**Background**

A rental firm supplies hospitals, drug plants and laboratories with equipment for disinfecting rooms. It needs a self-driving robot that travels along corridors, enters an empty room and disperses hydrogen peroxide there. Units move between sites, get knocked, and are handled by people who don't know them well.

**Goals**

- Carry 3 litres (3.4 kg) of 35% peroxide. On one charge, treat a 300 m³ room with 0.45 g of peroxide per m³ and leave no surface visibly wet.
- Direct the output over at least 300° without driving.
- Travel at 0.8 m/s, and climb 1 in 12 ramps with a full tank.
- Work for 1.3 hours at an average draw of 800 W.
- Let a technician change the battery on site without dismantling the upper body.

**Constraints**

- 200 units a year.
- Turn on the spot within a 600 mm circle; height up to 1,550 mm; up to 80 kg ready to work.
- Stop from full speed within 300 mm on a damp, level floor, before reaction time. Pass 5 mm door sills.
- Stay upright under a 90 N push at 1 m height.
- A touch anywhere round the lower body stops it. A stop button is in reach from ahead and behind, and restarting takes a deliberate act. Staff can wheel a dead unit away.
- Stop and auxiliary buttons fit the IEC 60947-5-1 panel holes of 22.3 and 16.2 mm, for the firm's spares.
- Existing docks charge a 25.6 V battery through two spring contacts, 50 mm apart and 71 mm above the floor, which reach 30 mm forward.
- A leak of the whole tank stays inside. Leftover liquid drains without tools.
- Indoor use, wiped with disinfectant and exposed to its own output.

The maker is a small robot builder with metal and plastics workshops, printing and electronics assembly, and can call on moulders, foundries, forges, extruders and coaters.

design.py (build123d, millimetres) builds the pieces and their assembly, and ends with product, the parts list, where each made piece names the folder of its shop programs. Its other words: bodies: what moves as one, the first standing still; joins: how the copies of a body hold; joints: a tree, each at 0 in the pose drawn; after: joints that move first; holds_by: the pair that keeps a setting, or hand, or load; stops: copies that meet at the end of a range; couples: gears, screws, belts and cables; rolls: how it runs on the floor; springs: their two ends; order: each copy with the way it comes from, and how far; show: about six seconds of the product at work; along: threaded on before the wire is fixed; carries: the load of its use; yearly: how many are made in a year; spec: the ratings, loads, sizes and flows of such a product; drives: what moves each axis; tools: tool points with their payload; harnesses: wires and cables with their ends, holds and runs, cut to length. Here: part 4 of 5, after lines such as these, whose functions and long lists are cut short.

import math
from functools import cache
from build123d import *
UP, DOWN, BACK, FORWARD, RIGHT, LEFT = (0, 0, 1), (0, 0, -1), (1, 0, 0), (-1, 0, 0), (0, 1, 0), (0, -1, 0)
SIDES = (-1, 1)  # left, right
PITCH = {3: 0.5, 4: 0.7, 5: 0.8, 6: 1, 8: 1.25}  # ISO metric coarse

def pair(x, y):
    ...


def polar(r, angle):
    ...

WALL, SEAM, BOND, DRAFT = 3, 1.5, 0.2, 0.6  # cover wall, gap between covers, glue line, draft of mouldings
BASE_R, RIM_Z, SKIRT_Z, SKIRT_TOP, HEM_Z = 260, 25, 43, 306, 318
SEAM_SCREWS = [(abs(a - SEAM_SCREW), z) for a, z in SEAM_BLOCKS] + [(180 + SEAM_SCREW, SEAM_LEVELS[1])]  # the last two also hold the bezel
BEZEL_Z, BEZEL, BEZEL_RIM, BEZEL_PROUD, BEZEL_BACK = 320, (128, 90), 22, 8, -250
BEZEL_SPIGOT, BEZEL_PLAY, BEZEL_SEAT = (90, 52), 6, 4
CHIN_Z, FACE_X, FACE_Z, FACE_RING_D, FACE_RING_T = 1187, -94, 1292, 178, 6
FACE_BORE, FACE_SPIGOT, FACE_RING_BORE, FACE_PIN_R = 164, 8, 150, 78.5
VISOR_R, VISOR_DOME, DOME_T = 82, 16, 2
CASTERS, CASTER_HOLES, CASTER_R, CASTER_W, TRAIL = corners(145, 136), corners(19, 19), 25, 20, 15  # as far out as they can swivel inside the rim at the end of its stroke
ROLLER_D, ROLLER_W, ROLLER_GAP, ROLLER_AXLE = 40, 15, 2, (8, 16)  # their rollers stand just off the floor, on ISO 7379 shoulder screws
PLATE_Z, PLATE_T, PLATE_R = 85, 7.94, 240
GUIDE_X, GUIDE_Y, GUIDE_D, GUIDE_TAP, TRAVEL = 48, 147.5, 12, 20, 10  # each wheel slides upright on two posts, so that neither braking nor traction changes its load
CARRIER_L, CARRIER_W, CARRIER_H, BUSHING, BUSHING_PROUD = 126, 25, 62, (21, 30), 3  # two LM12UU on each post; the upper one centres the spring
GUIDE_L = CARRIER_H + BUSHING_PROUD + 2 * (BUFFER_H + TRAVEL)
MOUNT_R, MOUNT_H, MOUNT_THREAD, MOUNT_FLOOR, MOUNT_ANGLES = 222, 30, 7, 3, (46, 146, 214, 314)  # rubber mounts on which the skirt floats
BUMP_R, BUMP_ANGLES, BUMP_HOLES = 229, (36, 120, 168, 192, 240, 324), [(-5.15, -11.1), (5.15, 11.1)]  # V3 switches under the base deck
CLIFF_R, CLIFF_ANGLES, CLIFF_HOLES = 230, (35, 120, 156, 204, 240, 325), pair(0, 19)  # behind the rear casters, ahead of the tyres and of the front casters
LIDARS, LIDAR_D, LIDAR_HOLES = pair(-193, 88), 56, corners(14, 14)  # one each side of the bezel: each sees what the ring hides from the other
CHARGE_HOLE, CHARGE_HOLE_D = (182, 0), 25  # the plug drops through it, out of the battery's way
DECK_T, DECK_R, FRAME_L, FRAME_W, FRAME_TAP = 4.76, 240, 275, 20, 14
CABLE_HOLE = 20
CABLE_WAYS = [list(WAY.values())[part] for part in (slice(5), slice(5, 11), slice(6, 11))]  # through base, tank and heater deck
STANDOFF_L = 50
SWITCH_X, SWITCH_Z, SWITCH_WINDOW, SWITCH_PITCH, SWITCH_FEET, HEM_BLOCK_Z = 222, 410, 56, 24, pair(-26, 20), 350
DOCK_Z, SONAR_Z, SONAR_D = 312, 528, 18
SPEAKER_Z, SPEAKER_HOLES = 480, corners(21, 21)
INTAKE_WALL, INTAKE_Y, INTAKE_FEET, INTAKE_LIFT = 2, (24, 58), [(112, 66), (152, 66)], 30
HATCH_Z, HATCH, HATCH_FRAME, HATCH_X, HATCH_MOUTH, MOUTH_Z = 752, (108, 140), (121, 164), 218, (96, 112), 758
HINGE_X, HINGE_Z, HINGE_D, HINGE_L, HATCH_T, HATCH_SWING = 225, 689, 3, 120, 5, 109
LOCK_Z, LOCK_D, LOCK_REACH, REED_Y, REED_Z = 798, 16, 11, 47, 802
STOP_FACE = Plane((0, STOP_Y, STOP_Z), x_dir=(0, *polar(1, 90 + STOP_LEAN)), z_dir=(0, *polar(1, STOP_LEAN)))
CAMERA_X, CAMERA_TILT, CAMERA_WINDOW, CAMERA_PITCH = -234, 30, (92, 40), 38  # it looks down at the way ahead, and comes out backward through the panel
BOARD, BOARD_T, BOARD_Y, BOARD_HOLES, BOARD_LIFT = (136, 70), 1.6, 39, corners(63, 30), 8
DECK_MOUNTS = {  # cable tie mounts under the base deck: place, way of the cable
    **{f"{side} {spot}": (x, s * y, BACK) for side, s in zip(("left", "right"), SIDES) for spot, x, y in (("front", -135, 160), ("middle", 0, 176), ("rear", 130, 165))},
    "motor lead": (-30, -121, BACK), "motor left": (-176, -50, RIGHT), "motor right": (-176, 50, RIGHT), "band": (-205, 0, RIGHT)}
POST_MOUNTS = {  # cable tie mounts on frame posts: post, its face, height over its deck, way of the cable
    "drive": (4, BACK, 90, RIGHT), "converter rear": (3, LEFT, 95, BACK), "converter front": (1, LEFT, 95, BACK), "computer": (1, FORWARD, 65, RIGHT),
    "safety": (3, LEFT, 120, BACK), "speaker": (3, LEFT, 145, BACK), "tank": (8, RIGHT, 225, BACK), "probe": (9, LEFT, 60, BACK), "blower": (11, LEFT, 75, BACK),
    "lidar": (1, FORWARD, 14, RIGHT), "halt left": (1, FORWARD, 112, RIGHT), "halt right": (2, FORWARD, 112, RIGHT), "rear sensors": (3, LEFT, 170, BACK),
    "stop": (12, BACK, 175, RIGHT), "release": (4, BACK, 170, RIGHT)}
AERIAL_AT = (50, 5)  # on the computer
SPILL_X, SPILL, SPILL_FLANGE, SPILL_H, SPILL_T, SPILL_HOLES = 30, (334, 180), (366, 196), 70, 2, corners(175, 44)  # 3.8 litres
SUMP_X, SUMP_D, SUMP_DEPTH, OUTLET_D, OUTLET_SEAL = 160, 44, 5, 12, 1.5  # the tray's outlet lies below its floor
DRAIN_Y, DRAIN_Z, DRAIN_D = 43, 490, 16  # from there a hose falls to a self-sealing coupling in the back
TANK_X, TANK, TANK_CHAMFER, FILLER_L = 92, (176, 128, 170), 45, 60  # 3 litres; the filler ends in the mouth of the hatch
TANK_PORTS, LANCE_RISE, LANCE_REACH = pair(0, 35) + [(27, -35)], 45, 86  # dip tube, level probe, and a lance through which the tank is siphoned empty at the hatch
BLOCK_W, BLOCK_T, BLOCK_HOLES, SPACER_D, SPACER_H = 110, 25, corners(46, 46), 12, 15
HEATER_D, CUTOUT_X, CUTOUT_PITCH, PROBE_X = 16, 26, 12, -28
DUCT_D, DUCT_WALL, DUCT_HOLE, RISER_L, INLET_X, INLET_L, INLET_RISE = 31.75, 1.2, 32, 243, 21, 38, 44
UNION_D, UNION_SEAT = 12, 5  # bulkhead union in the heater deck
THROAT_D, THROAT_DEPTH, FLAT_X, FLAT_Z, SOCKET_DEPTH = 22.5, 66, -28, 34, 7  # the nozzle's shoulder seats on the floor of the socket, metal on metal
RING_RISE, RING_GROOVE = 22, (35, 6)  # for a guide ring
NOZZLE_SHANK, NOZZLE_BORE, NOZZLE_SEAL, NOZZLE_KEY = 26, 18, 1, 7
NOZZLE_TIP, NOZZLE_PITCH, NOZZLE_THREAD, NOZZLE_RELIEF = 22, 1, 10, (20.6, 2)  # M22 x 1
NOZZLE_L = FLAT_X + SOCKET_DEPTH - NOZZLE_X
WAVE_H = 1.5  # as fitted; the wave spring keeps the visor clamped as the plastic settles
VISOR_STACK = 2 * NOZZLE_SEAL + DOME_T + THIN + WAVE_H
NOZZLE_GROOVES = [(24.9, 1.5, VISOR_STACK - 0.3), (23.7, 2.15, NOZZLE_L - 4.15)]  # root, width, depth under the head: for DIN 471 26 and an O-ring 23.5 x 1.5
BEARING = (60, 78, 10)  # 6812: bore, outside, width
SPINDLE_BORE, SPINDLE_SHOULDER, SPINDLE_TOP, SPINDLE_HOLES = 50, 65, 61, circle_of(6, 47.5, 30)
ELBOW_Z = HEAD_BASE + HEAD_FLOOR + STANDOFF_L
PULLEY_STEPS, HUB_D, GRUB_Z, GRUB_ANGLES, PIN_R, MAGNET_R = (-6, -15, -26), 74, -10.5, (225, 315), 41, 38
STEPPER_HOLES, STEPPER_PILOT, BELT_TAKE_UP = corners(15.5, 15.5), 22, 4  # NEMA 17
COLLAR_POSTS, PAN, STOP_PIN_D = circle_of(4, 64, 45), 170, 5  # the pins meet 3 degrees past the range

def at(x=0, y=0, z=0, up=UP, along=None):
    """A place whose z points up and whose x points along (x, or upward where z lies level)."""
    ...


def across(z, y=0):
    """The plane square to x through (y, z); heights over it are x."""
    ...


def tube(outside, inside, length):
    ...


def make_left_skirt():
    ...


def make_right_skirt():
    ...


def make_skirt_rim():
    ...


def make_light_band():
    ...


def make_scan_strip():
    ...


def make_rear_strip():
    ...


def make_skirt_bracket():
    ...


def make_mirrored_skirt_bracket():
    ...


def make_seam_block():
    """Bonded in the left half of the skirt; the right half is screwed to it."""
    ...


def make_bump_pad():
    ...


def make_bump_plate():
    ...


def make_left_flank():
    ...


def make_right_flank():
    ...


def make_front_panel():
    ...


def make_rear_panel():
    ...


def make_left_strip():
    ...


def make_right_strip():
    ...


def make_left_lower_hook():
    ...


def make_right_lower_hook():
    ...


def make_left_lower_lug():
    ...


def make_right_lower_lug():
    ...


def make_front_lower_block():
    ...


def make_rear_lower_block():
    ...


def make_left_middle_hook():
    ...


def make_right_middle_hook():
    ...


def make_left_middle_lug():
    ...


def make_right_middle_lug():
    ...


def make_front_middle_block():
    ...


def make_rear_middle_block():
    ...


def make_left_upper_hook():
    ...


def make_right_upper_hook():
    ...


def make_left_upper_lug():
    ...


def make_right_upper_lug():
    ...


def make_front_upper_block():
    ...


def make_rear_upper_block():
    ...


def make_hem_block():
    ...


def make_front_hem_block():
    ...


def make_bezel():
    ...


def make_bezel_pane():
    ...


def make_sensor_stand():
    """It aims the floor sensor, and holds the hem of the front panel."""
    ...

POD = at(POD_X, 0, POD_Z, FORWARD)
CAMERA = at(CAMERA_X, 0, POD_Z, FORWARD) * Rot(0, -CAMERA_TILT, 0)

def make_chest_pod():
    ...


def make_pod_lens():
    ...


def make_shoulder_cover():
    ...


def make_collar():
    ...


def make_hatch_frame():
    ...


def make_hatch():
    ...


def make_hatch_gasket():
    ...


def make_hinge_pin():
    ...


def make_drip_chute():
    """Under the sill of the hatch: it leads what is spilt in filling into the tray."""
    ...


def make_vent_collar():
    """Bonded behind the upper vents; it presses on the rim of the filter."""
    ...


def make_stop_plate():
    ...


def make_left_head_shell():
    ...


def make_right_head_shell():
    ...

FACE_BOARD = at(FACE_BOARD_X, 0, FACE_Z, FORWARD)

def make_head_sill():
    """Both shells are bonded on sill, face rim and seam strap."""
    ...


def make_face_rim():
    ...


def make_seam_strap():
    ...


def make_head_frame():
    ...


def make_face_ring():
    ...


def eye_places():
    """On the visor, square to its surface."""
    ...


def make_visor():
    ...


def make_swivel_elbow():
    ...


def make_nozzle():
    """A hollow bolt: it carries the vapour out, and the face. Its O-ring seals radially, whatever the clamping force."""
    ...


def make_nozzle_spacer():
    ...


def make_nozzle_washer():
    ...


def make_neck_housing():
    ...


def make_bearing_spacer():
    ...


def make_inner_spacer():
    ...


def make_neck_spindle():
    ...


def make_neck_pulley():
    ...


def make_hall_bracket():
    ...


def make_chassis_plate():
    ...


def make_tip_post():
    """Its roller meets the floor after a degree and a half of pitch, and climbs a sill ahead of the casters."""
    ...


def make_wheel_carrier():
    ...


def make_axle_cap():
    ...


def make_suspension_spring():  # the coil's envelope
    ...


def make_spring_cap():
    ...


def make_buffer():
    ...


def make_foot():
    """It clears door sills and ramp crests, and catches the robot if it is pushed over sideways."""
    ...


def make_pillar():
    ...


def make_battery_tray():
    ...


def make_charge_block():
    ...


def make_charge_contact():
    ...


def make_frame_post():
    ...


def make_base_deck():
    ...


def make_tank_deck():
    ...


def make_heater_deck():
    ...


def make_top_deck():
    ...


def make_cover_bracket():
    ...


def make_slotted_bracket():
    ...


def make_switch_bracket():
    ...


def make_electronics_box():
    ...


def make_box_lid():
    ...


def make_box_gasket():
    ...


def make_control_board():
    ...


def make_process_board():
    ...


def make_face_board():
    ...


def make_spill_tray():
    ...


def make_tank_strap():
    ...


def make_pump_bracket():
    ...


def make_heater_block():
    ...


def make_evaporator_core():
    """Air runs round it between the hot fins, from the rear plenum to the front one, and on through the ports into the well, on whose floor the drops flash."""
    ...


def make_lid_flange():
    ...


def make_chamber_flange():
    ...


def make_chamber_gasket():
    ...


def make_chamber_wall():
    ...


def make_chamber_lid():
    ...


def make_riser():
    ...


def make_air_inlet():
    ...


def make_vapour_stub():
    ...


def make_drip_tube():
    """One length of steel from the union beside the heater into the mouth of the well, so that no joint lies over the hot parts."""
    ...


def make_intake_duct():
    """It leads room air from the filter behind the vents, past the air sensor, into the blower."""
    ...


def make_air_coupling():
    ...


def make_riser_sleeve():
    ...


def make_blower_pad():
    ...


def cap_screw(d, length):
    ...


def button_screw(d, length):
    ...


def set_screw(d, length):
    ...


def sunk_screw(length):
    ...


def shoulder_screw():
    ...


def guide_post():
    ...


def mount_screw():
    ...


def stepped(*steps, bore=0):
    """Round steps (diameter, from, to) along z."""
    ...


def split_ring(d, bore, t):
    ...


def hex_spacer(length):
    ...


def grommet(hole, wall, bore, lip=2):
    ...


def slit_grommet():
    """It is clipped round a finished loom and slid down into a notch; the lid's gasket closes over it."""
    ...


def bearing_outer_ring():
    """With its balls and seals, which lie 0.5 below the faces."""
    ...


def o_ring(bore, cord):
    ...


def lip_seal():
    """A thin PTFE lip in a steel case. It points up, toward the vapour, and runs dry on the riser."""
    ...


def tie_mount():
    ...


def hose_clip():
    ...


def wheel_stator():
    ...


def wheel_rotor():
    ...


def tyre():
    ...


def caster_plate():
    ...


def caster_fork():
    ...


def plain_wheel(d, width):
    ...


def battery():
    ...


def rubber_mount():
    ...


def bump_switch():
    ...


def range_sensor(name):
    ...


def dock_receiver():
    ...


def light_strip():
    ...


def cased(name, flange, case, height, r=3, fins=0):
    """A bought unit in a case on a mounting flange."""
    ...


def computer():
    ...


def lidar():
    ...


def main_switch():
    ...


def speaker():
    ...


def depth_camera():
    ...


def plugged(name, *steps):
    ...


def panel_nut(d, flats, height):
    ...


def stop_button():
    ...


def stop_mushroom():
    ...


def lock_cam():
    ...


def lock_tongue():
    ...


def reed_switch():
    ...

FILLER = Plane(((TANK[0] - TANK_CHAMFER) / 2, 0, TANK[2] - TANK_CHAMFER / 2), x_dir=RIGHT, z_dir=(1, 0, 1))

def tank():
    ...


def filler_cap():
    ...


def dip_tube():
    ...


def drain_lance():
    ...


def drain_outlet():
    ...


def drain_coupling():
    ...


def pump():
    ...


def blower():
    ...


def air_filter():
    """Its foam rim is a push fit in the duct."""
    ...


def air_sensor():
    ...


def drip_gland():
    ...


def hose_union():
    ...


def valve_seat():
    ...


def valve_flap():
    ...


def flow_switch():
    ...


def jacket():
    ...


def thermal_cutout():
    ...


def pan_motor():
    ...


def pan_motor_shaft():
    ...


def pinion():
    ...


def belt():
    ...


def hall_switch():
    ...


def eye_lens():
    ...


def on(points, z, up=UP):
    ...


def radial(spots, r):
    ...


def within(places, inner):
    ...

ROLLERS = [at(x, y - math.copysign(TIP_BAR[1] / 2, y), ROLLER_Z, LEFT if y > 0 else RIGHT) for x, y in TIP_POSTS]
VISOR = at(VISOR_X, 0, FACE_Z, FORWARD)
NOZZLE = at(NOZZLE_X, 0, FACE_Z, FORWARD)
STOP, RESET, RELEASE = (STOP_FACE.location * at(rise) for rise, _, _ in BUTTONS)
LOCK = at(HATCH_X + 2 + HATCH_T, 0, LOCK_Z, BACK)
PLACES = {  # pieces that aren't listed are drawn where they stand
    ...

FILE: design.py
    "Face board": [FACE_BOARD], "Face ring": [at(FACE_X, 0, FACE_Z, FORWARD)], "Face pin": [at(FACE_X + FACE_SPIGOT - 5, 0, FACE_Z + FACE_PIN_R, BACK)],
    "Visor": [VISOR], "Eye lens": [VISOR * eye.location for eye in eye_places()],
    "Nozzle": [NOZZLE], "Nozzle washer": [NOZZLE * at(z=-depth) for depth in (NOZZLE_SEAL, 2 * NOZZLE_SEAL + DOME_T)], "Nozzle spacer": [NOZZLE * at(z=WAVE_H - VISOR_STACK)],
    "Wave spring": [NOZZLE * at(z=-VISOR_STACK)], "Nozzle clip": [NOZZLE * at(z=-VISOR_STACK, up=DOWN)], "Nozzle seal": [NOZZLE * at(z=-NOZZLE_GROOVES[1][2] - NOZZLE_GROOVES[1][1] / 2)],
    "Bezel pane": [across(BEZEL_Z).offset(BEZEL_BACK).location], "Bezel screw": radial(SEAM_SCREWS[-2:], BASE_R + BEZEL_SEAT),
    "Chest pod": [POD], "Pod lens": [POD * Pos(Z=BOND / 2)], "Depth camera": [CAMERA], "Camera screw": within([CAMERA], on(pair(0, CAMERA_PITCH), 0, DOWN)),
    "Hatch gasket": [across(MOUTH_Z).offset(HATCH_X).location], "Hinge pin": [at(HINGE_X, -HINGE_L / 2, HINGE_Z, RIGHT)],
    "Lock barrel": [LOCK], "Lock cam": [LOCK], "Lock tongue": [LOCK], "Tongue screw": [LOCK * at(z=-LOCK_REACH - 2.1, up=DOWN)],
    "Lock nut": [LOCK * at(z=-HATCH_T, up=DOWN)], "Reed switch": [at(HATCH_X - 4, REED_Y + 7.5, REED_Z - 6, FORWARD)],
    "Stop plate": [STOP_FACE.location], "Stop button": [STOP], "Stop mushroom": [STOP], "Stop nut": [STOP * at(z=-WALL, up=DOWN)], "Reset button": [RESET], "Reset nut": [RESET * at(z=-WALL, up=DOWN)],
    "Release button": [RELEASE], "Release nut": [RELEASE * at(z=-WALL, up=DOWN)]}


def copies(name, piece):
    return [place * piece for place in PLACES.get(name, [at()])]


if __name__ == "__main__":
    assembly = Compound(children=[
        *copies("Chassis plate", make_chassis_plate()),  # Chassis plate
        *copies("Caster plate", caster_plate()),  # Caster plate
        *copies("Caster fork", caster_fork()),  # Caster fork
        *copies("Caster wheel", plain_wheel(2 * CASTER_R, CASTER_W)),  # Caster wheel
        *copies("Caster screw", button_screw(6, 10)),  # Caster screw
        *copies("Foot", make_foot()),  # Foot
        *copies("Foot screw", cap_screw(6, 20)),  # Foot screw
        *copies("Tip post", make_tip_post()),  # Tip post
        *copies("Tip screw", sunk_screw(20)),  # Tip screw
        *copies("Tip roller", plain_wheel(ROLLER_D, ROLLER_W)),  # Tip roller
        *copies("Roller screw", shoulder_screw()),  # Roller screw
        *copies("Guide post", guide_post()),  # Guide post
        *copies("Guide screw", cap_screw(8, 20)),  # Guide screw
        *copies("Wheel carrier", make_wheel_carrier()),  # Wheel carrier
        *copies("Ball bushing", tube(BUSHING[0] - 0.02, GUIDE_D + 0.04, BUSHING[1])),  # Ball bushing
        *copies("Wheel stator", wheel_stator()),  # Wheel stator
        *copies("Wheel rotor", wheel_rotor()),  # Wheel rotor
        *copies("Tyre", tyre()),  # Tyre
        *copies("Axle cap", make_axle_cap()),  # Axle cap
        *copies("Axle screw", cap_screw(6, 30)),  # Axle screw
        *copies("Buffer", make_buffer()),  # Buffer
        *copies("Suspension spring", make_suspension_spring()),  # Suspension spring
        *copies("Spring cap", make_spring_cap()),  # Spring cap
        *copies("Spring screw", cap_screw(8, 40)),  # Spring screw
        *copies("Battery tray", make_battery_tray()),  # Battery tray
        *copies("Tray screw", button_screw(4, 8)),  # Tray screw
        *copies("Battery", battery()),  # Battery
        *copies("Battery screw", cap_screw(6, 12)),  # Battery screw
        *copies("Cliff sensor", range_sensor("Cliff sensor")),  # Cliff sensor
        *copies("Cliff screw", cap_screw(3, 8)),  # Cliff screw
        *copies("Bump switch", bump_switch()),  # Bump switch
        *copies("Bump screw", cap_screw(3, 14)),  # Bump screw
        *copies("Bump plate", make_bump_plate()),  # Bump plate
        *copies("Setting screw", button_screw(4, 12)),  # Setting screw
        *copies("Skirt mount", rubber_mount()),  # Skirt mount
        *copies("Charge block", make_charge_block()),  # Charge block
        *copies("Charge screw", cap_screw(4, 12)),  # Charge screw

        *copies("Charge contact", make_charge_contact()),  # Charge contact
        *copies("Contact washer", tube(12, 4.3, 1)),  # Contact washer
        *copies("Contact screw", button_screw(4, 8)),  # Contact screw
        *copies("Pillar", make_pillar()),  # Pillar
        *copies("Pillar screw", cap_screw(8, 20)),  # Pillar screw
        *copies("Left skirt", make_left_skirt()),  # Left skirt
        *copies("Right skirt", make_right_skirt()),  # Right skirt
        *copies("Skirt rim", make_skirt_rim()),  # Skirt rim
        *copies("Skirt bracket", make_skirt_bracket()),  # Skirt bracket
        *copies("Mirrored skirt bracket", make_mirrored_skirt_bracket()),  # Mirrored skirt bracket
        *copies("Skirt screw", mount_screw()),  # Skirt screw
        *copies("Seam block", make_seam_block()),  # Seam block
        *copies("Seam insert", stepped((5, -6, 0), bore=4)),  # Seam insert
        *copies("Seam screw", button_screw(4, 8)),  # Seam screw
        *copies("Bump pad", make_bump_pad()),  # Bump pad
        *copies("Light band", make_light_band()),  # Light band
        *copies("Light strip", light_strip()),  # Light strip
        *copies("Base deck", make_base_deck()),  # Base deck
        *copies("Tank deck", make_tank_deck()),  # Tank deck
        *copies("Heater deck", make_heater_deck()),  # Heater deck
        *copies("Top deck", make_top_deck()),  # Top deck
        *copies("Frame post", make_frame_post()),  # Frame post
        *copies("Frame screw", button_screw(6, 20)),  # Frame screw
        *copies("Post screw", button_screw(6, 16)),  # Post screw
        *copies("Deck grommet", grommet(CABLE_HOLE, DECK_T, 16)),  # Deck grommet
        *copies("Plate grommet", grommet(CABLE_HOLE, PLATE_T, 16)),  # Plate grommet
        *copies("Charge grommet", grommet(CHARGE_HOLE_D, PLATE_T, 20, 1.2)),  # Charge grommet
        *copies("Cover bracket", make_cover_bracket()),  # Cover bracket
        *copies("Slotted bracket", make_slotted_bracket()),  # Slotted bracket
        *copies("Bracket screw", button_screw(4, 8)),  # Bracket screw
        *copies("Clinch nut", stepped((5.4, -0.9, 0), (7.9, 0, 2), bore=4)),  # Clinch nut
        *copies("Lidar", lidar()),  # Lidar
        *copies("Lidar screw", button_screw(3, 12)),  # Lidar screw
        *copies("Sensor stand", make_sensor_stand()),  # Sensor stand
        *copies("Stand screw", button_screw(4, 10)),  # Stand screw
        *copies("Floor sensor", range_sensor("Floor sensor")),  # Floor sensor
        *copies("Dock receiver", dock_receiver()),  # Dock receiver
        *copies("Sensor screw", button_screw(3, 6)),  # Sensor screw
        *copies("Sonar", plugged("Sonar", (SONAR_D, -14, 29), (24, 0, 3))),  # Sonar
        *copies("Sonar nut", panel_nut(SONAR_D, 24, 4)),  # Sonar nut
        *copies("Wheel driver", cased("Wheel driver", (150, 95), (128, 95), 32)),  # Wheel driver
        *copies("Computer", computer()),  # Computer
        *copies("Aerial", stepped((6.35, -4, 0), (10, 0, 25), (8, 25, 105))),  # Aerial
        *copies("Safety relay", cased("Safety relay", (122, 23), (100, 23), 80)),  # Safety relay
        *copies("Converter", cased("Converter", (54, 56), (34, 56), 24)),  # Converter
        *copies("Fuse block", cased("Fuse block", (70, 110), (70, 88), 22)),  # Fuse block
        *copies("Contactor", cased("Contactor", (66, 44), (44, 44), 50, 18)),  # Contactor
        *copies("Main fuse", cased("Main fuse", (76, 22), (52, 22), 16)),  # Main fuse
        *copies("Standby battery", cased("Standby battery", (66, 34), (46, 34), 105)),  # Standby battery
        *copies("Release relay", cased("Release relay", (66, 30), (46, 30), 30)),  # Release relay
        *copies("Unit screw", cap_screw(4, 8)),  # Unit screw
        *copies("Tie mount", tie_mount()),  # Tie mount
        *copies("Switch bracket", make_switch_bracket()),  # Switch bracket
        *copies("Main switch", main_switch()),  # Main switch
        *copies("Switch screw", button_screw(4, 8)),  # Switch screw
        *copies("Speaker", speaker()),  # Speaker
        *copies("Speaker screw", button_screw(3, 6)),  # Speaker screw
        *copies("Electronics box", make_electronics_box()),  # Electronics box
        *copies("Box grommet", slit_grommet()),  # Box grommet
        *copies("Board standoff", tube(4.2, 3, BOARD_LIFT)),  # Board standoff
        *copies("Control board", make_control_board()),  # Control board
        *copies("Process board", make_process_board()),  # Process board
        *copies("Board screw", button_screw(3, 6)),  # Board screw
        *copies("Hex spacer", hex_spacer(STANDOFF_L)),  # Hex spacer
        *copies("Box gasket", make_box_gasket()),  # Box gasket
        *copies("Box lid", make_box_lid()),  # Box lid
        *copies("Lid screw", button_screw(4, 8)),  # Lid screw
        *copies("Spill tray", make_spill_tray()),  # Spill tray
        *copies("Long spacer", hex_spacer(SPILL_H)),  # Long spacer
        *copies("Spill screw", button_screw(4, 10)),  # Spill screw
        *copies("Drain outlet", drain_outlet()),  # Drain outlet
        *copies("Outlet washer", tube(22, OUTLET_D + 0.2, OUTLET_SEAL)),  # Outlet washer
        *copies("Outlet nut", panel_nut(OUTLET_D, 22, 5)),  # Outlet nut
        *copies("Drain coupling", drain_coupling()),  # Drain coupling
        *copies("Coupling nut", panel_nut(DRAIN_D, 19, 3)),  # Coupling nut
        *copies("Tank", tank()),  # Tank
        *copies("Filler cap", filler_cap()),  # Filler cap
        *copies("Dip tube", dip_tube()),  # Dip tube
        *copies("Drain lance", drain_lance()),  # Drain lance
        *copies("Level probe", plugged("Level probe", (22, 0, 14), (16, -9, 0), (7, -168, 0), (14, -50, -30), (14, -166, -146))),  # Level probe
        *copies("Tank strap", make_tank_strap()),  # Tank strap
        *copies("Strap screw", button_screw(4, 8)),  # Strap screw
        *copies("Pump bracket", make_pump_bracket()),  # Pump bracket
        *copies("Pump", pump()),  # Pump
        *copies("Pump screw", button_screw(3, 8)),  # Pump screw
        *copies("Small clinch nut", stepped((4.2, -0.9, 0), (6.3, 0, 1.5), bore=3)),  # Small clinch nut
        *copies("Leak probe", plugged("Leak probe", (14, 0, 12), (8, -12, 0), (6, -68, 0))),  # Leak probe
        *copies("Probe nut", panel_nut(8, 13, 4)),  # Probe nut
        *copies("Heat spacer", tube(SPACER_D, 4.3, SPACER_H)),  # Heat spacer
        *copies("Heater block", make_heater_block()),  # Heater block
        *copies("Cartridge heater", stepped((HEATER_D - 0.04, -108, 2))),  # Cartridge heater
        *copies("Heater set screw", set_screw(4, 5)),  # Heater set screw
        *copies("Thermal cut-out", thermal_cutout()),  # Thermal cut-out
        *copies("Cut-out screw", button_screw(3, 6)),  # Cut-out screw
        *copies("Temperature probe", stepped((6, -10, 0), (10, 0, 10))),  # Temperature probe
        *copies("Evaporator core", make_evaporator_core()),  # Evaporator core
        *copies("Core screw", cap_screw(4, 35)),  # Core screw
        *copies("Chamber gasket", make_chamber_gasket()),  # Chamber gasket
        *copies("Chamber flange", make_chamber_flange()),  # Chamber flange
        *copies("Chamber wall", make_chamber_wall()),  # Chamber wall
        *copies("Chamber lid", make_chamber_lid()),  # Chamber lid
        *copies("Lid flange", make_lid_flange()),  # Lid flange
        *copies("Chamber lid screw", cap_screw(4, 10)),  # Chamber lid screw
        *copies("Vapour stub", make_vapour_stub()),  # Vapour stub
        *copies("Riser", make_riser()),  # Riser
        *copies("Air inlet", make_air_inlet()),  # Air inlet
        *copies("Valve seat", valve_seat()),  # Valve seat
        *copies("Valve flap", valve_flap()),  # Valve flap
        *copies("Drip tube", make_drip_tube()),  # Drip tube
        *copies("Drip gland", drip_gland()),  # Drip gland
        *copies("Hose union", hose_union()),  # Hose union
        *copies("Union nut", panel_nut(UNION_D, 16, 4)),  # Union nut
        *copies("Chamber screw", cap_screw(4, 50)),  # Chamber screw
        *copies("Jacket", jacket()),  # Jacket
        *copies("Riser sleeve", make_riser_sleeve()),  # Riser sleeve
        *copies("Air coupling", make_air_coupling()),  # Air coupling
        *copies("Hose clip", hose_clip()),  # Hose clip
        *copies("Blower pad", make_blower_pad()),  # Blower pad
        *copies("Blower", blower()),  # Blower
        *copies("Blower screw", cap_screw(4, 12)),  # Blower screw
        *copies("Intake duct", make_intake_duct()),  # Intake duct
        *copies("Short spacer", hex_spacer(INTAKE_LIFT)),  # Short spacer
        *copies("Duct insert", stepped((5, -6, 0), bore=4)),  # Duct insert
        *copies("Air filter", air_filter()),  # Air filter
        *copies("Heater relay", cased("Heater relay", (78, 45), (58, 45), 23)),  # Heater relay
        *copies("Air sensor", air_sensor()),  # Air sensor
        *copies("Flow switch", flow_switch()),  # Flow switch
        *copies("Neck housing", make_neck_housing()),  # Neck housing
        *copies("Neck spindle", make_neck_spindle()),  # Neck spindle
        *copies("Bearing spacer", make_bearing_spacer()),  # Bearing spacer
        *copies("Inner spacer", make_inner_spacer()),  # Inner spacer
        *copies("Bearing inner ring", tube(SPINDLE_SHOULDER, BEARING[0], BEARING[2])),  # Bearing inner ring
        *copies("Bearing outer ring", bearing_outer_ring()),  # Bearing outer ring
        *copies("Housing screw", button_screw(4, 10)),  # Housing screw
        *copies("Neck pulley", make_neck_pulley()),  # Neck pulley
        *copies("Pulley set screw", set_screw(4, 6)),  # Pulley set screw
        *copies("Stop pin", tube(STOP_PIN_D, STOP_PIN_D - 2, 12)),  # Stop pin
        *copies("Pulley pin", tube(STOP_PIN_D, STOP_PIN_D - 2, 20)),  # Pulley pin
        *copies("Magnet", stepped((6, 0, 3))),  # Magnet
        *copies("Pan motor", pan_motor()),  # Pan motor
        *copies("Pan motor shaft", pan_motor_shaft()),  # Pan motor shaft
        *copies("Motor pulley", pinion()),  # Motor pulley
        *copies("Motor screw", button_screw(3, 10)),  # Motor screw
        *copies("Belt", belt()),  # Belt
        *copies("Hall bracket", make_hall_bracket()),  # Hall bracket
        *copies("Hall bracket screw", button_screw(4, 8)),  # Hall bracket screw
        *copies("Hall switch", hall_switch()),  # Hall switch
        *copies("Hall screw", button_screw(3, 8)),  # Hall screw
        *copies("Shoulder cover", make_shoulder_cover()),  # Shoulder cover
        *copies("Collar", make_collar()),  # Collar
        *copies("Collar screw", cap_screw(4, 14)),  # Collar screw
        *copies("Head frame", make_head_frame()),  # Head frame
        *copies("Head insert", stepped((5, -6, 0), bore=4)),  # Head insert
        *copies("Head frame screw", cap_screw(4, 14)),  # Head frame screw
        *copies("Swivel elbow", make_swivel_elbow()),  # Swivel elbow
        *copies("Swivel seal", lip_seal()),  # Swivel seal
        *copies("Guide ring", split_ring(RING_GROOVE[0], DUCT_D + 0.1, RING_GROOVE[1] - 0.2)),  # Guide ring
        *copies("Elbow washer", tube(9, 4.3, 0.8)),  # Elbow washer
        *copies("Elbow screw", cap_screw(4, 16)),  # Elbow screw
        *copies("Head sill", make_head_sill()),  # Head sill
        *copies("Face rim", make_face_rim()),  # Face rim
        *copies("Seam strap", make_seam_strap()),  # Seam strap
        *copies("Left head shell", make_left_head_shell()),  # Left head shell
        *copies("Right head shell", make_right_head_shell()),  # Right head shell
        *copies("Head screw", cap_screw(4, 16)),  # Head screw
        *copies("Small insert", stepped((4, -4, 0), bore=3)),  # Small insert
        *copies("Face board", make_face_board()),  # Face board
        *copies("Face ring", make_face_ring()),  # Face ring
        *copies("Face pin", stepped((2, 0, 12))),  # Face pin
        *copies("Visor", make_visor()),  # Visor
        *copies("Eye lens", eye_lens()),  # Eye lens
        *copies("Nozzle washer", make_nozzle_washer()),  # Nozzle washer
        *copies("Nozzle spacer", make_nozzle_spacer()),  # Nozzle spacer
        *copies("Wave spring", tube(33, NOZZLE_SHANK + 0.6, WAVE_H)),  # Wave spring
        *copies("Nozzle clip", split_ring(31, NOZZLE_GROOVES[0][0], 1.2)),  # Nozzle clip
        *copies("Nozzle seal", o_ring(23.5, 1.5)),  # Nozzle seal
        *copies("Nozzle", make_nozzle()),  # Nozzle
        *copies("Left flank", make_left_flank()),  # Left flank
        *copies("Right flank", make_right_flank()),  # Right flank
        *copies("Front panel", make_front_panel()),  # Front panel
        *copies("Rear panel", make_rear_panel()),  # Rear panel
        *copies("Left strip", make_left_strip()),  # Left strip
        *copies("Right strip", make_right_strip()),  # Right strip
        *copies("Scan strip", make_scan_strip()),  # Scan strip
        *copies("Rear strip", make_rear_strip()),  # Rear strip
        *copies("Left lower hook", make_left_lower_hook()),  # Left lower hook
        *copies("Right lower hook", make_right_lower_hook()),  # Right lower hook
        *copies("Left lower lug", make_left_lower_lug()),  # Left lower lug
        *copies("Right lower lug", make_right_lower_lug()),  # Right lower lug
        *copies("Front lower block", make_front_lower_block()),  # Front lower block
        *copies("Rear lower block", make_rear_lower_block()),  # Rear lower block
        *copies("Left middle hook", make_left_middle_hook()),  # Left middle hook
        *copies("Right middle hook", make_right_middle_hook()),  # Right middle hook
        *copies("Left middle lug", make_left_middle_lug()),  # Left middle lug
        *copies("Right middle lug", make_right_middle_lug()),  # Right middle lug
        *copies("Front middle block", make_front_middle_block()),  # Front middle block
        *copies("Rear middle block", make_rear_middle_block()),  # Rear middle block
        *copies("Left upper hook", make_left_upper_hook()),  # Left upper hook
        *copies("Right upper hook", make_right_upper_hook()),  # Right upper hook
        *copies("Left upper lug", make_left_upper_lug()),  # Left upper lug
        *copies("Right upper lug", make_right_upper_lug()),  # Right upper lug
        *copies("Front upper block", make_front_upper_block()),  # Front upper block
        *copies("Rear upper block", make_rear_upper_block()),  # Rear upper block
        *copies("Hem block", make_hem_block()),  # Hem block
        *copies("Front hem block", make_front_hem_block()),  # Front hem block
        *copies("Cover screw", cap_screw(4, 12)),  # Cover screw
        *copies("Panel insert", stepped((5, -6, 0), bore=4)),  # Panel insert
        *copies("Panel screw", cap_screw(4, 12)),  # Panel screw
        *copies("Bezel", make_bezel()),  # Bezel
        *copies("Bezel pane", make_bezel_pane()),  # Bezel pane
        *copies("Bezel screw", button_screw(4, 12)),  # Bezel screw
        *copies("Chest pod", make_chest_pod()),  # Chest pod
        *copies("Pod lens", make_pod_lens()),  # Pod lens
        *copies("Depth camera", depth_camera()),  # Depth camera
        *copies("Camera screw", button_screw(3, 6)),  # Camera screw
        *copies("Hatch frame", make_hatch_frame()),  # Hatch frame
        *copies("Hatch", make_hatch()),  # Hatch
        *copies("Hatch gasket", make_hatch_gasket()),  # Hatch gasket
        *copies("Hinge pin", make_hinge_pin()),  # Hinge pin
        *copies("Lock barrel", stepped((20, 0, 3), (LOCK_D, -LOCK_REACH - 0.05, 0), bore=8.1)),  # Lock barrel
        *copies("Lock cam", lock_cam()),  # Lock cam
        *copies("Lock tongue", lock_tongue()),  # Lock tongue
        *copies("Tongue screw", button_screw(3, 6)),  # Tongue screw
        *copies("Lock nut", panel_nut(LOCK_D, 19, 3)),  # Lock nut
        *copies("Reed switch", reed_switch()),  # Reed switch
        *copies("Drip chute", make_drip_chute()),  # Drip chute
        *copies("Vent collar", make_vent_collar()),  # Vent collar
        *copies("Stop plate", make_stop_plate()),  # Stop plate
        *copies("Reset button", plugged("Reset button", (19, 0, 3), (13, 3, 5), (16, -26, 0))),  # Reset button
        *copies("Reset nut", panel_nut(16, 19, 3)),  # Reset nut
        *copies("Release button", plugged("Release button", (19, 0, 3), (13, 3, 5), (16, -26, 0))),  # Release button
        *copies("Release nut", panel_nut(16, 19, 3)),  # Release nut
        *copies("Stop button", stop_button()),  # Stop button
        *copies("Stop mushroom", stop_mushroom()),  # Stop mushroom
        *copies("Stop nut", panel_nut(22, 27, 5)),  # Stop nut
    ])


# ================================================================ bill of materials
WHITE, WHITE_PAINT, NYLON, BLACK = "#f4f2f2 plastic", "#f4f2f2 paint", "#c9c9c4 plastic", "black plastic"
TEAL, SMOKED = "#12e6e0 plastic", "#141416 plastic"  # the smoked grade passes the lidar's infrared
HUB_MOTOR = "6.5 inch brushless hub servo motor 24 V 200 W with tyre, sealed bearings, Hall sensors, 1024-line encoder and spring-applied 8 N m holding brake"
CASTER = "short-trail swivel plate caster 50 with ball races and polyurethane tread, 50 kg"
NECK_BEARING = "sealed ball bearing 6812-2RS 60 x 78 x 10"
PAN_MOTOR = "NEMA 17 stepper motor 0.4 N m 1 A"
CAM_LOCK = "quarter-turn cam lock 16 with detents"
FLAP_VALVE = "cartridge non-return flap valve 29, closed by its spring, opening at 1 mbar"
STOP_SWITCH = "latching emergency stop button 22, two normally closed contacts"
CLINCH_STEEL = "hardened stainless steel A286"  # the grade of clinch nuts for stainless sheet


def made(material, finish, **more):
    return {"material": material, "finish": finish, **more}


def bought(name, grams=None, finish="stainless steel", **more):
    return {"bought": name, "finish": finish, **({"grams": grams} if grams else {}), **more}


def thread(d, start, way, length, male=False, pitch=None):
    return {"male": male, "d": d, "pitch": pitch or PITCH[d], "from": tuple(start), "to": tuple(Vector(start) + Vector(way) * length)}


def spacer_threads(length):
    return [thread(4, (0, 0, 0), DOWN, 8, True), thread(4, (0, 0, length), DOWN, 12)]


PIECES = {
    "Chassis plate": made("mild steel S235", "dark grey paint"),
    "Caster plate": bought(CASTER, 75),
    "Caster fork": bought(CASTER, 190),
    "Caster wheel": bought(CASTER, 150, "dark grey rubber"),
    "Caster screw": bought("ISO7380 M6x10"),
    "Foot": made("acetal (POM)", "#d8d8d8 plastic"),
    "Foot screw": bought("ISO4762 M6x20"),
    "Tip post": made("aluminium 6061-T6", "anodised aluminium"),
    "Tip screw": bought("ISO10642 M6x20"),
    "Tip roller": bought("nylon wheel 40 x 15 with a plain bore of 8, 60 kg", 20, BLACK, material="PA6"),
    "Roller screw": bought("shoulder screw ISO 7379 8 x 16 M6, stainless", 14, threads=[thread(6, (0, 0, 0), DOWN, 11, True)]),
    "Guide post": bought("hardened stainless linear shaft 12 g6 x 95, tapped M8 at both ends", 68, threads=[thread(8, (0, 0, 0), UP, GUIDE_TAP), thread(8, (0, 0, GUIDE_L), DOWN, GUIDE_TAP)]),
    "Guide screw": bought("ISO4762 M8x20"),
    "Wheel carrier": made("aluminium 6061-T6", "anodised aluminium"),
    "Ball bushing": bought("sealed linear ball bushing LM12UU 12 x 21 x 30", 40, "steel"),
    "Wheel stator": bought(HUB_MOTOR, 1900, "steel"),  # with 400 for the coil and armature of the brake
    "Wheel rotor": bought(HUB_MOTOR, 1050, "black paint"),  # with 100 for the brake disc
    "Tyre": bought(HUB_MOTOR, 450, "black rubber"),
    "Axle cap": made("stainless steel 304", "stainless steel"),
    "Axle screw": bought("ISO4762 M6x30"),
    "Buffer": made("rubber EPDM", "black rubber"),
    "Suspension spring": made("spring steel", "zinc steel"),
    "Spring cap": made("aluminium 6061-T6", "anodised aluminium"),
    "Spring screw": bought("ISO4762 M8x40"),
    "Battery tray": made("stainless steel 304", "stainless steel"),
    "Tray screw": bought("ISO7380 M4x8"),
    "Battery": bought("LiFePO4 battery pack 25.6 V 50 Ah with BMS protection board, thermistor, a fused, reverse-blocked charge port and a charging signal", 12000, "#23486e plastic"),
    "Battery screw": bought("ISO4762 M6x12"),
    "Cliff sensor": bought("infrared cliff sensor 5 V 0.1 W", 6, BLACK),
    "Cliff screw": bought("ISO4762 M3x8"),
    "Bump switch": bought("V3 microswitch with a JST socket, normally closed, overtravel plunger", 10, BLACK),
    "Bump screw": bought("ISO4762 M3x14"),
    "Bump plate": made("aluminium 6061-T6", "anodised aluminium"),
    "Setting screw": bought("ISO7380 M4x12"),
    "Skirt mount": bought("rubber mount 20 x 30 M6, 40 Shore A, male and female", 22, "black rubber", threads=[thread(6, (0, 0, 0), DOWN, MOUNT_THREAD, True), thread(6, (0, 0, MOUNT_H), DOWN, 9)]),
    "Charge block": made("PA12", NYLON),
    "Charge screw": bought("ISO4762 M4x12"),
    "Charge contact": made("brass C360", "nickel"),
    "Contact washer": bought("large washer ISO 7093 M4, brass", 0.8, "brass"),
    "Contact screw": bought("ISO7380 M4x8"),
    "Pillar": made("aluminium 6061-T6", "anodised aluminium"),
    "Pillar screw": bought("ISO4762 M8x20"),
    "Left skirt": made("ABS", WHITE),
    "Right skirt": made("ABS", WHITE),
    "Skirt rim": made("ABS", WHITE),
    "Skirt bracket": made("ABS", "light grey plastic"),
    "Mirrored skirt bracket": made("ABS", "light grey plastic"),
    "Skirt screw": bought("pan head screw with shoulder DIN 923 M6 x 4, stainless", 6, threads=[thread(6, (0, 0, 0), DOWN, 9, True)]),
    "Seam block": made("ABS", WHITE),
    "Seam insert": bought("INSERT M4x6", finish="brass"),
    "Seam screw": bought("ISO7380 M4x8"),
    "Bump pad": made("ABS", "light grey plastic"),
    "Light band": made("acrylic", TEAL),
    "Light strip": bought("flexible LED strip 40 x 700, cyan, 24 V 5 W", 70, TEAL),
    "Base deck": made("aluminium 6061-T6", "anodised aluminium"),
    "Tank deck": made("aluminium 6061-T6", "anodised aluminium"),
    "Heater deck": made("aluminium 6061-T6", "anodised aluminium"),
    "Top deck": made("aluminium 6061-T6", "anodised aluminium"),
    "Frame post": made("aluminium 6063-T6", "anodised aluminium"),
    "Frame screw": bought("ISO7380 M6x20"),
    "Post screw": bought("ISO7380 M6x16"),
    "Deck grommet": bought("open grommet for a hole of 20 in 5", 2, "black rubber", material="rubber EPDM"),
    "Plate grommet": bought("open grommet for a hole of 20 in 8", 3, "black rubber", material="rubber EPDM"),
    "Charge grommet": bought("open grommet for a hole of 25 in 8", 4, "black rubber", material="rubber EPDM"),
    "Cover bracket": made("stainless steel 304", "stainless steel"),
    "Slotted bracket": made("stainless steel 304", "stainless steel"),
    "Bracket screw": bought("ISO7380 M4x8"),
    "Clinch nut": bought("CLINCH M4", material=CLINCH_STEEL),
    "Lidar": bought("360 degree laser scanner (lidar), 12 m, USB 5 V 1.3 W", 110, BLACK, threads=[thread(3, (x, y, 0), UP, 7) for x, y in LIDAR_HOLES]),
    "Lidar screw": bought("ISO7380 M3x12"),
    "Sensor stand": made("PA12", NYLON),
    "Stand screw": bought("ISO7380 M4x10"),
    "Floor sensor": bought("time-of-flight range sensor 1.2 m, 100 Hz, 5 V 0.2 W", 6, BLACK),
    "Dock receiver": bought("infrared dock beacon receiver with two eyes, 5 V 0.1 W", 8, BLACK, threads=[thread(3, (x, y, 0), UP, 4) for x, y in CLIFF_HOLES]),
    "Sensor screw": bought("ISO7380 M3x6"),
    "Sonar": bought("sealed ultrasonic range sensor M18, 60 degree cone, 5 V 0.1 W", 20, "white plastic", threads=[thread(SONAR_D, (0, 0, 0), DOWN, 14, True, 1)]),
    "Sonar nut": bought("panel nut M18 x 1", 2, BLACK, threads=[thread(SONAR_D, (0, 0, 0), UP, 4, pitch=1)]),
    "Wheel driver": bought("dual hub motor servo driver 24 V, 2 x 15 A (30 A peak), CAN, with a wired stop input and two brake outputs", 550, "black paint"),
    "Computer": bought("fanless computer 12 V 20 W with Wi-Fi and audio amplifier", 1100, "dark grey paint", threads=[thread(6.35, (*AERIAL_AT, 100), DOWN, 6, pitch=0.706)]),
    "Aerial": bought("Wi-Fi whip aerial, SMA", 10, BLACK, threads=[thread(6.35, (0, 0, 0), DOWN, 4, True, 0.706)]),
    "Safety relay": bought("two-channel safety relay 24 V 2 W, with instant and 1 s delayed contacts and monitored reset", 190, "yellow plastic"),
    "Converter": bought("potted DC-DC converter 24 V to 12 V 3 A", 110, "aluminium"),
    "Fuse block": bought("split fuse block with minus bus, mini blade fuses: six of 3 A live; 30, 5 and 20 A switched", 260, BLACK),
    "Contactor": bought("sealed DC contactor 100 A, coil 24 V 3 W with diode", 300, BLACK),
    "Main fuse": bought("MIDI fuse 60 A in its holder", 60, BLACK),
    "Standby battery": bought("NiMH standby pack 24 V 0.8 Ah with trickle charger, blocking diode and 2 A fuse", 300, "grey plastic"),
    "Release relay": bought("relay module, four changeover contacts 3 A with suppressors, coil 24 V 1 W", 60, "grey plastic"),
    "Unit screw": bought("ISO4762 M4x8"),
    "Tie mount": bought("self-adhesive cable tie mount 19 x 19", 0.7, "white plastic", material="PA6"),
    "Switch bracket": made("stainless steel 304", "stainless steel"),
    "Main switch": bought("battery isolator switch 100 A", 180, "red plastic", threads=[thread(4, (s * SWITCH_PITCH, 0, 0), DOWN, 9) for s in SIDES]),
    "Switch screw": bought("ISO7380 M4x8"),
    "Speaker": bought("loudspeaker 50 x 50, 8 ohm 3 W", 60, BLACK, threads=[thread(3, (x, y, 0), DOWN, 5) for x, y in SPEAKER_HOLES]),
    "Speaker screw": bought("ISO7380 M3x6"),
    "Electronics box": made("aluminium 5052-H32", "anodised aluminium"),
    "Box grommet": bought("slit slide-in grommet for a notch of 12", 2, "black rubber", material="rubber EPDM"),
    "Board standoff": bought("STANDOFF M3x8"),
    "Control board": made("FR4", "green"),
    "Process board": made("FR4", "green"),
    "Board screw": bought("ISO7380 M3x6"),
    "Hex spacer": bought("hex spacer M4 x 50, male and female, stainless", 16, threads=spacer_threads(STANDOFF_L)),
    "Box gasket": made("foam", "black foam"),
    "Box lid": made("aluminium 5052-H32", "anodised aluminium"),
    "Lid screw": bought("ISO7380 M4x8"),
    "Spill tray": made("HDPE", "#e4e4dc plastic"),
    "Long spacer": bought("hex spacer M4 x 70, male and female, stainless", 23, threads=spacer_threads(SPILL_H)),
    "Spill screw": bought("ISO7380 M4x10"),
    "Drain outlet": bought("PVDF tank outlet M12 for a hose 6 x 4", 5, "white plastic", threads=[thread(OUTLET_D, (0, 0, 0), DOWN, 12, True, 1)]),
    "Outlet washer": bought("flat seal 12 x 22 x 1.5", 0.7, "grey rubber", material="rubber FKM"),
    "Outlet nut": bought("PVDF back nut M12 x 1", 3, "white plastic", threads=[thread(OUTLET_D, (0, 0, 0), UP, 5, pitch=1)]),
    "Drain coupling": bought("self-sealing PVDF panel coupling M16 for a hose 6 x 4", 20, "white plastic", threads=[thread(DRAIN_D, (0, 0, 0), DOWN, 10, True, 1)]),
    "Coupling nut": bought("panel nut M16 x 1", 3, threads=[thread(DRAIN_D, (0, 0, 0), UP, 3, pitch=1)]),
    "Tank": bought("blow-moulded tank 3 litres", 380, "#efeee2 plastic", material="HDPE",
                   threads=[thread(38, FILLER.offset(FILLER_L).origin, -FILLER.z_dir, 18, True, 3), *[thread(16, (x, y, TANK[2] + 8), DOWN, 10.5, pitch=1.5) for x, y in TANK_PORTS]]),
    "Filler cap": bought("vented screw cap 38 with PTFE membrane", 12, "#2a62b8 plastic", material="HDPE", threads=[thread(38, (0, 0, -16), UP, 16, pitch=3)]),
    "Dip tube": bought("PTFE suction lance M16", 22, "white plastic", material="PTFE", threads=[thread(16, (0, 0, 0), DOWN, 9, True, 1.5)]),
    "Drain lance": bought("PVDF drain lance M16 with a swivel arm and a self-sealing coupling", 55, "white plastic", threads=[thread(16, (0, 0, 0), DOWN, 9, True, 1.5)]),
    "Level probe": bought("PVDF float switch with high and low contacts, M16", 25, "white plastic", threads=[thread(16, (0, 0, 0), DOWN, 9, True, 1.5)]),
    "Tank strap": made("stainless steel 304", "stainless steel"),
    "Strap screw": bought("ISO7380 M4x8"),
    "Pump bracket": made("stainless steel 316", "stainless steel"),
    "Pump": bought("peristaltic dosing pump 24 V 5 W, 2 to 6 ml/min, with sprung rollers that yield at 1.5 bar", 130, "#2a62b8 plastic"),
    "Pump screw": bought("ISO7380 M3x8"),
    "Small clinch nut": bought("CLINCH M3", material=CLINCH_STEEL),
    "Leak probe": bought("leak probe M8, PVDF, switching", 8, "white plastic", threads=[thread(8, (0, 0, 0), DOWN, 12, True)]),
    "Probe nut": bought("ISO4035 M8"),
    "Heat spacer": bought("steatite spacer 12 x 4.3 x 15", 4, "white ceramic"),
    "Heater block": made("aluminium 6061-T6", "aluminium"),
    "Cartridge heater": bought("cartridge heater 16 x 110, 26 V 600 W", 120),
    "Heater set screw": bought("ISO4026 M4x5"),
    "Thermal cut-out": bought("bimetal thermal cut-out 180 C 10 A, manual reset", 12, "white ceramic"),
    "Cut-out screw": bought("ISO7380 M3x6"),
    "Temperature probe": bought("Pt1000 thermostat probe M6, with a plug on its lead", 9, threads=[thread(6, (0, 0, 0), DOWN, 10, True)]),
    "Evaporator core": made("aluminium 6063-T6", "aluminium"),
    "Core screw": bought("ISO4762 M4x35"),
    "Chamber gasket": made("rubber FKM", "grey rubber"),
    "Chamber flange": made("stainless steel 316", "stainless steel"),
    "Chamber wall": made("stainless steel 316", "stainless steel"),
    "Chamber lid": made("stainless steel 316", "stainless steel"),
    "Lid flange": made("stainless steel 316", "stainless steel"),
    "Chamber lid screw": bought("ISO4762 M4x10"),
    "Vapour stub": made("stainless steel 316", "stainless steel"),
    "Riser": made("stainless steel 316", "stainless steel"),
    "Air inlet": made("stainless steel 316", "stainless steel"),
    "Valve seat": bought(FLAP_VALVE, 22, material="stainless steel 316"),
    "Valve flap": bought(FLAP_VALVE, 2, material="stainless steel 316"),
    "Drip tube": made("stainless steel 316", "stainless steel"),
    "Drip gland": bought("weld-in compression fitting for a tube of 3, bored through", 12, material="stainless steel 316"),
    "Hose union": bought("bulkhead compression union M12 from a tube of 3 to a hose 4 x 2", 26, material="stainless steel 316", threads=[thread(UNION_D, (0, 0, 0), DOWN, 14, True, 1)]),
    "Union nut": bought("panel nut M12 x 1", 3, threads=[thread(UNION_D, (0, 0, 0), UP, 4, pitch=1)]),
    "Chamber screw": bought("ISO4762 M4x50"),
    "Jacket": bought("self-adhesive glass-fibre insulation mat, 10 thick", 60, "light grey fabric", material="felt"),
    "Riser sleeve": made("silicone", "#b8502e rubber"),
    "Air coupling": made("silicone", "#2a62b8 rubber"),
    "Hose clip": bought("worm-drive hose clip 32-50, stainless", 18),
    "Blower pad": made("rubber EPDM", "black rubber"),
    "Blower": bought("brushless radial blower 24 V 36 W", 480, BLACK),
    "Blower screw": bought("ISO4762 M4x12"),
    "Intake duct": made("PA12", NYLON),
    "Short spacer": bought("hex spacer M4 x 30, male and female, stainless", 10, threads=spacer_threads(INTAKE_LIFT)),
    "Duct insert": bought("INSERT M4x6", finish="brass"),
    "Air filter": bought("HEPA panel filter 92 x 58 x 16", 30, "white paper", material="felt"),
    "Heater relay": bought("DC solid-state relay 60 A", 130, BLACK),
    "Air sensor": bought("peroxide and humidity sensor with duct probe, 5 V 0.5 W, I2C", 40, "grey plastic"),
    "Flow switch": bought("vane air flow switch, whose reed contact closes above 2 m/s", 12, "grey plastic"),
    "Neck housing": made("aluminium 6061-T6", "anodised aluminium"),
    "Neck spindle": made("aluminium 6061-T6", "anodised aluminium"),
    "Bearing spacer": made("aluminium 6061-T6", "aluminium"),
    "Inner spacer": made("aluminium 6061-T6", "aluminium"),
    "Bearing inner ring": bought(NECK_BEARING, 42, "steel"),
    "Bearing outer ring": bought(NECK_BEARING, 62, "steel"),
    "Housing screw": bought("ISO7380 M4x10"),
    "Neck pulley": made("aluminium 6061-T6", "anodised aluminium"),
    "Pulley set screw": bought("ISO4026 M4x6"),
    "Stop pin": bought("slotted roll pin ISO 8752 5 x 12, 5.5 before fitting", 1.2, "steel"),
    "Pulley pin": bought("slotted roll pin ISO 8752 5 x 20, 5.5 before fitting", 2, "steel"),
    "Magnet": bought("MAGNET 6x3"),
    "Pan motor": bought(PAN_MOTOR, 210, "black paint", threads=[thread(3, (x, y, 0), UP, 6.5) for x, y in STEPPER_HOLES]),
    "Pan motor shaft": bought(PAN_MOTOR, 70, "steel"),
    "Motor pulley": bought("flanged timing pulley HTD 5M, 15 teeth, bore 5", 15, "aluminium", threads=[thread(4, (0, 2.5, GRUB_Z), RIGHT, 6)]),
    "Motor screw": bought("ISO7380 M3x10"),
    "Belt": bought("toothed belt HTD 375-5M-9", 14, "black rubber", material="rubber CR"),
    "Hall bracket": made("stainless steel 304", "stainless steel"),
    "Hall bracket screw": bought("ISO7380 M4x8"),
    "Hall switch": bought("flange-mount Hall switch 5 V with a JST socket", 4, BLACK),
    "Hall screw": bought("ISO7380 M3x8"),
    "Shoulder cover": made("acrylic", "#a9cfca plastic"),
    "Collar": made("acetal (POM)", WHITE),
    "Collar screw": bought("ISO4762 M4x14"),
    "Head frame": made("ASA", "grey plastic"),
    "Head insert": bought("INSERT M4x6", finish="brass"),
    "Head frame screw": bought("ISO4762 M4x14"),
    "Swivel elbow": made("aluminium 6063-T6", "aluminium", threads=[thread(NOZZLE_TIP, (FLAT_X + SOCKET_DEPTH, 0, FACE_Z - ELBOW_Z), BACK, -FLAT_X - SOCKET_DEPTH, pitch=NOZZLE_PITCH)]),
    "Swivel seal": bought("PTFE rotary lip seal 31.75 x 44.45 x 6.35 in a 316 case, light lip for dry running", 16, material="PTFE"),
    "Guide ring": bought("split PTFE guide ring for a rod of 31.75, groove 35 x 6", 2, "white plastic", material="PTFE", flexible=True),
    "Elbow washer": bought("ISO7089 M4"),
    "Elbow screw": bought("ISO4762 M4x16"),
    "Head sill": made("ABS", "light grey plastic"),
    "Face rim": made("ABS", "light grey plastic"),
    "Seam strap": made("ABS", "light grey plastic"),
    "Left head shell": made("ABS", WHITE),
    "Right head shell": made("ABS", WHITE),
    "Head screw": bought("ISO4762 M4x16"),
    "Small insert": bought("INSERT M3x4", finish="brass"),
    "Face board": made("FR4", "green"),
    "Face ring": made("acrylic", TEAL),
    "Face pin": bought("ISO2338 2x12"),
    "Visor": made("PC", "#46605f plastic"),
    "Eye lens": bought("snap-in Fresnel lens 34 for a presence sensor", 2, "#1b2a2e plastic", material="HDPE"),
    "Nozzle washer": made("rubber FKM", "grey rubber"),
    "Nozzle spacer": made("stainless steel 316", "stainless steel"),
    "Wave spring": bought("stainless wave spring washer 26.6 x 33, 3 high when free, 80 N at 1.5", 1),
    "Nozzle clip": bought("circlip DIN 471 26 x 1.2, stainless", 2),
    "Nozzle seal": bought("ORING 23.5x1.5", finish="black rubber", material="rubber FKM"),
    "Nozzle": made("stainless steel 316", "stainless steel", threads=[thread(NOZZLE_TIP, (0, 0, -NOZZLE_L), DOWN, NOZZLE_THREAD, True, NOZZLE_PITCH)]),
    "Left flank": made("ABS", WHITE),
    "Right flank": made("ABS", WHITE),
    "Front panel": made("ABS", WHITE),
    "Rear panel": made("ABS", WHITE),
    "Left strip": made("PC", "#b4b4b6 plastic"),
    "Right strip": made("PC", "#b4b4b6 plastic"),
    "Scan strip": made("acrylic", SMOKED),
    "Rear strip": made("acrylic", SMOKED),
    "Left lower hook": made("PA12", NYLON),
    "Right lower hook": made("PA12", NYLON),
    "Left lower lug": made("PA12", NYLON),
    "Right lower lug": made("PA12", NYLON),
    "Front lower block": made("PA12", NYLON),
    "Rear lower block": made("PA12", NYLON),
    "Left middle hook": made("PA12", NYLON),
    "Right middle hook": made("PA12", NYLON),
    "Left middle lug": made("PA12", NYLON),
    "Right middle lug": made("PA12", NYLON),
    "Front middle block": made("PA12", NYLON),
    "Rear middle block": made("PA12", NYLON),
    "Left upper hook": made("PA12", NYLON),
    "Right upper hook": made("PA12", NYLON),
    "Left upper lug": made("PA12", NYLON),
    "Right upper lug": made("PA12", NYLON),
    "Front upper block": made("PA12", NYLON),
    "Rear upper block": made("PA12", NYLON),
    "Hem block": made("PA12", NYLON),
    "Front hem block": made("PA12", NYLON),
    "Cover screw": bought("ISO4762 M4x12"),
    "Panel insert": bought("INSERT M4x6", finish="brass"),
    "Panel screw": bought("ISO4762 M4x12"),
    "Bezel": made("PA12", WHITE_PAINT),
    "Bezel pane": made("acrylic", SMOKED),
    "Bezel screw": bought("ISO7380 M4x12"),
    "Chest pod": made("PA12", WHITE_PAINT),
    "Pod lens": made("PC", "#57535a plastic"),
    "Depth camera": bought("stereo depth camera, USB 5 V 2 W", 30, BLACK),
    "Camera screw": bought("ISO7380 M3x6"),
    "Hatch frame": made("ABS", WHITE_PAINT),
    "Hatch": made("PA12", WHITE_PAINT),
    "Hatch gasket": made("foam", "black foam"),
    "Hinge pin": made("stainless steel 304", "stainless steel"),
    "Lock barrel": bought(CAM_LOCK, 14, "chrome", threads=[thread(LOCK_D, (0, 0, 0), DOWN, LOCK_REACH, True, 1)]),
    "Lock cam": bought(CAM_LOCK, 9, "chrome", threads=[thread(3, (0, 0, -LOCK_REACH - 2), UP, 8)]),
    "Lock tongue": bought("tongue 25 for a quarter-turn lock", 6),
    "Tongue screw": bought("ISO7380 M3x6"),
    "Lock nut": bought("panel nut M16 x 1", 3, threads=[thread(LOCK_D, (0, 0, 0), UP, 3, pitch=1)]),
    "Reed switch": bought("self-adhesive reed switch", 4, "white plastic"),
    "Drip chute": made("ABS", WHITE),
    "Vent collar": made("ABS", "grey plastic"),
    "Stop plate": made("ABS", "yellow plastic"),
    "Reset button": bought("momentary push button 16, normally open", 12, "blue plastic", threads=[thread(16, (0, 0, 0), DOWN, 12, True, 1)]),
    "Reset nut": bought("panel nut M16 x 1", 3, threads=[thread(16, (0, 0, 0), UP, 3, pitch=1)]),
    "Release button": bought("momentary push button 16, normally open, 24 V 3 A", 12, BLACK, threads=[thread(16, (0, 0, 0), DOWN, 12, True, 1)]),
    "Release nut": bought("panel nut M16 x 1", 3, threads=[thread(16, (0, 0, 0), UP, 3, pitch=1)]),
    "Stop button": bought(STOP_SWITCH, 35, BLACK, threads=[thread(22, (0, 0, 0), DOWN, 14, True, 1)]),
    "Stop mushroom": bought(STOP_SWITCH, 12, "red plastic"),
    "Stop nut": bought("panel nut M22 x 1", 3, BLACK, threads=[thread(22, (0, 0, 0), UP, 5, pitch=1)])}

# ================================================================ joins and order
def some(name, first, last):
    return [f"{name}-{k}" for k in range(first, last + 1)]


def every(*names):
    return [copy for name in names for copy in some(name, 1, len(PLACES.get(name, [0])))]


def joined(how, host, guests):
    return [[guest, host, how] for guest in guests]


def put(what, way=UP, travel=40, **more):
    return {"put": what if isinstance(what, list) else [what] if what[0] == "@" else every(what), "from": way, "travel": travel, **more}


def singly(names, way=UP, travel=40):
    return [put(name, way, travel) for name in names]


def aside(name, *steps):
    return {"group": name, "steps": list(steps)}


def inward(name, angles, span):
    return [put([f"{name}-{k + 1}"], (*polar(-1, a), 0), 30) for k, a in enumerate(angles) if span[0] < a < span[1]]


def skirt_fittings(k, span):
    """What is bonded into one half of the skirt."""
    return [put([f"Skirt rim-{3 - k}"], DOWN), put([f"Light band-{k}"], UP, 150), put([f"Light strip-{k}"], UP, 150),
            *inward("Skirt bracket", MOUNT_ANGLES[1::2], span), *inward("Mirrored skirt bracket", MOUNT_ANGLES[::2], span), *inward("Bump pad", BUMP_ANGLES, span)]


def blocks(cover, *kinds):
    return [f"{cover} {level} {kind}-1" for kind in kinds for level in ("lower", "middle", "upper")]


def wheel_unit(k, side):
    return aside(f"{side} wheel unit", put([f"Wheel carrier-{k}"]), *[put(some("Ball bushing", 4 * k - 3, 4 * k)[n::2], UP, 70) for n in (0, 1)],
                 put([f"{name}-{k}" for name in ("Wheel stator", "Wheel rotor", "Tyre")], DOWN, 150), put([f"Axle cap-{k}"], DOWN, 90), put(some("Axle screw", 2 * k - 1, 2 * k), DOWN, 110))


def tip_stop(k):
    way = tuple(Plane(ROLLERS[k - 1]).z_dir)
    return [aside(f"tip stop {k}", put([f"Tip post-{k}"]), *singly([[f"Tip roller-{k}"], [f"Roller screw-{k}"]], way)), put(f"@tip stop {k}", DOWN, 90), put(some("Tip screw", 2 * k - 1, 2 * k))]


MOUNTS = dict(zip([*DECK_MOUNTS, *POST_MOUNTS, "minus lead"], every("Tie mount")))
GROMMETS = {"Base deck": every("Plate grommet"), "Tank deck": every("Deck grommet")[:len(CABLE_WAYS[1])], "Heater deck": every("Deck grommet")[len(CABLE_WAYS[1]):]}


def deck_steps(k, name):
    """A deck with its grommets and the posts that stand on it."""
    return [put(name), put(GROMMETS[name]), put(some("Frame post", 4 * k + 1, 4 * k + 4)), put(some("Post screw", 8 * k - 3, 8 * k) if k else "Frame screw", DOWN),
            *[put([MOUNTS[mount]], face, 20) for mount, (post, face, _, _) in POST_MOUNTS.items() if (post - 1) // 4 == k]]


FRONT_HOSTS = every("Slotted bracket") + ["Cover bracket-4"]
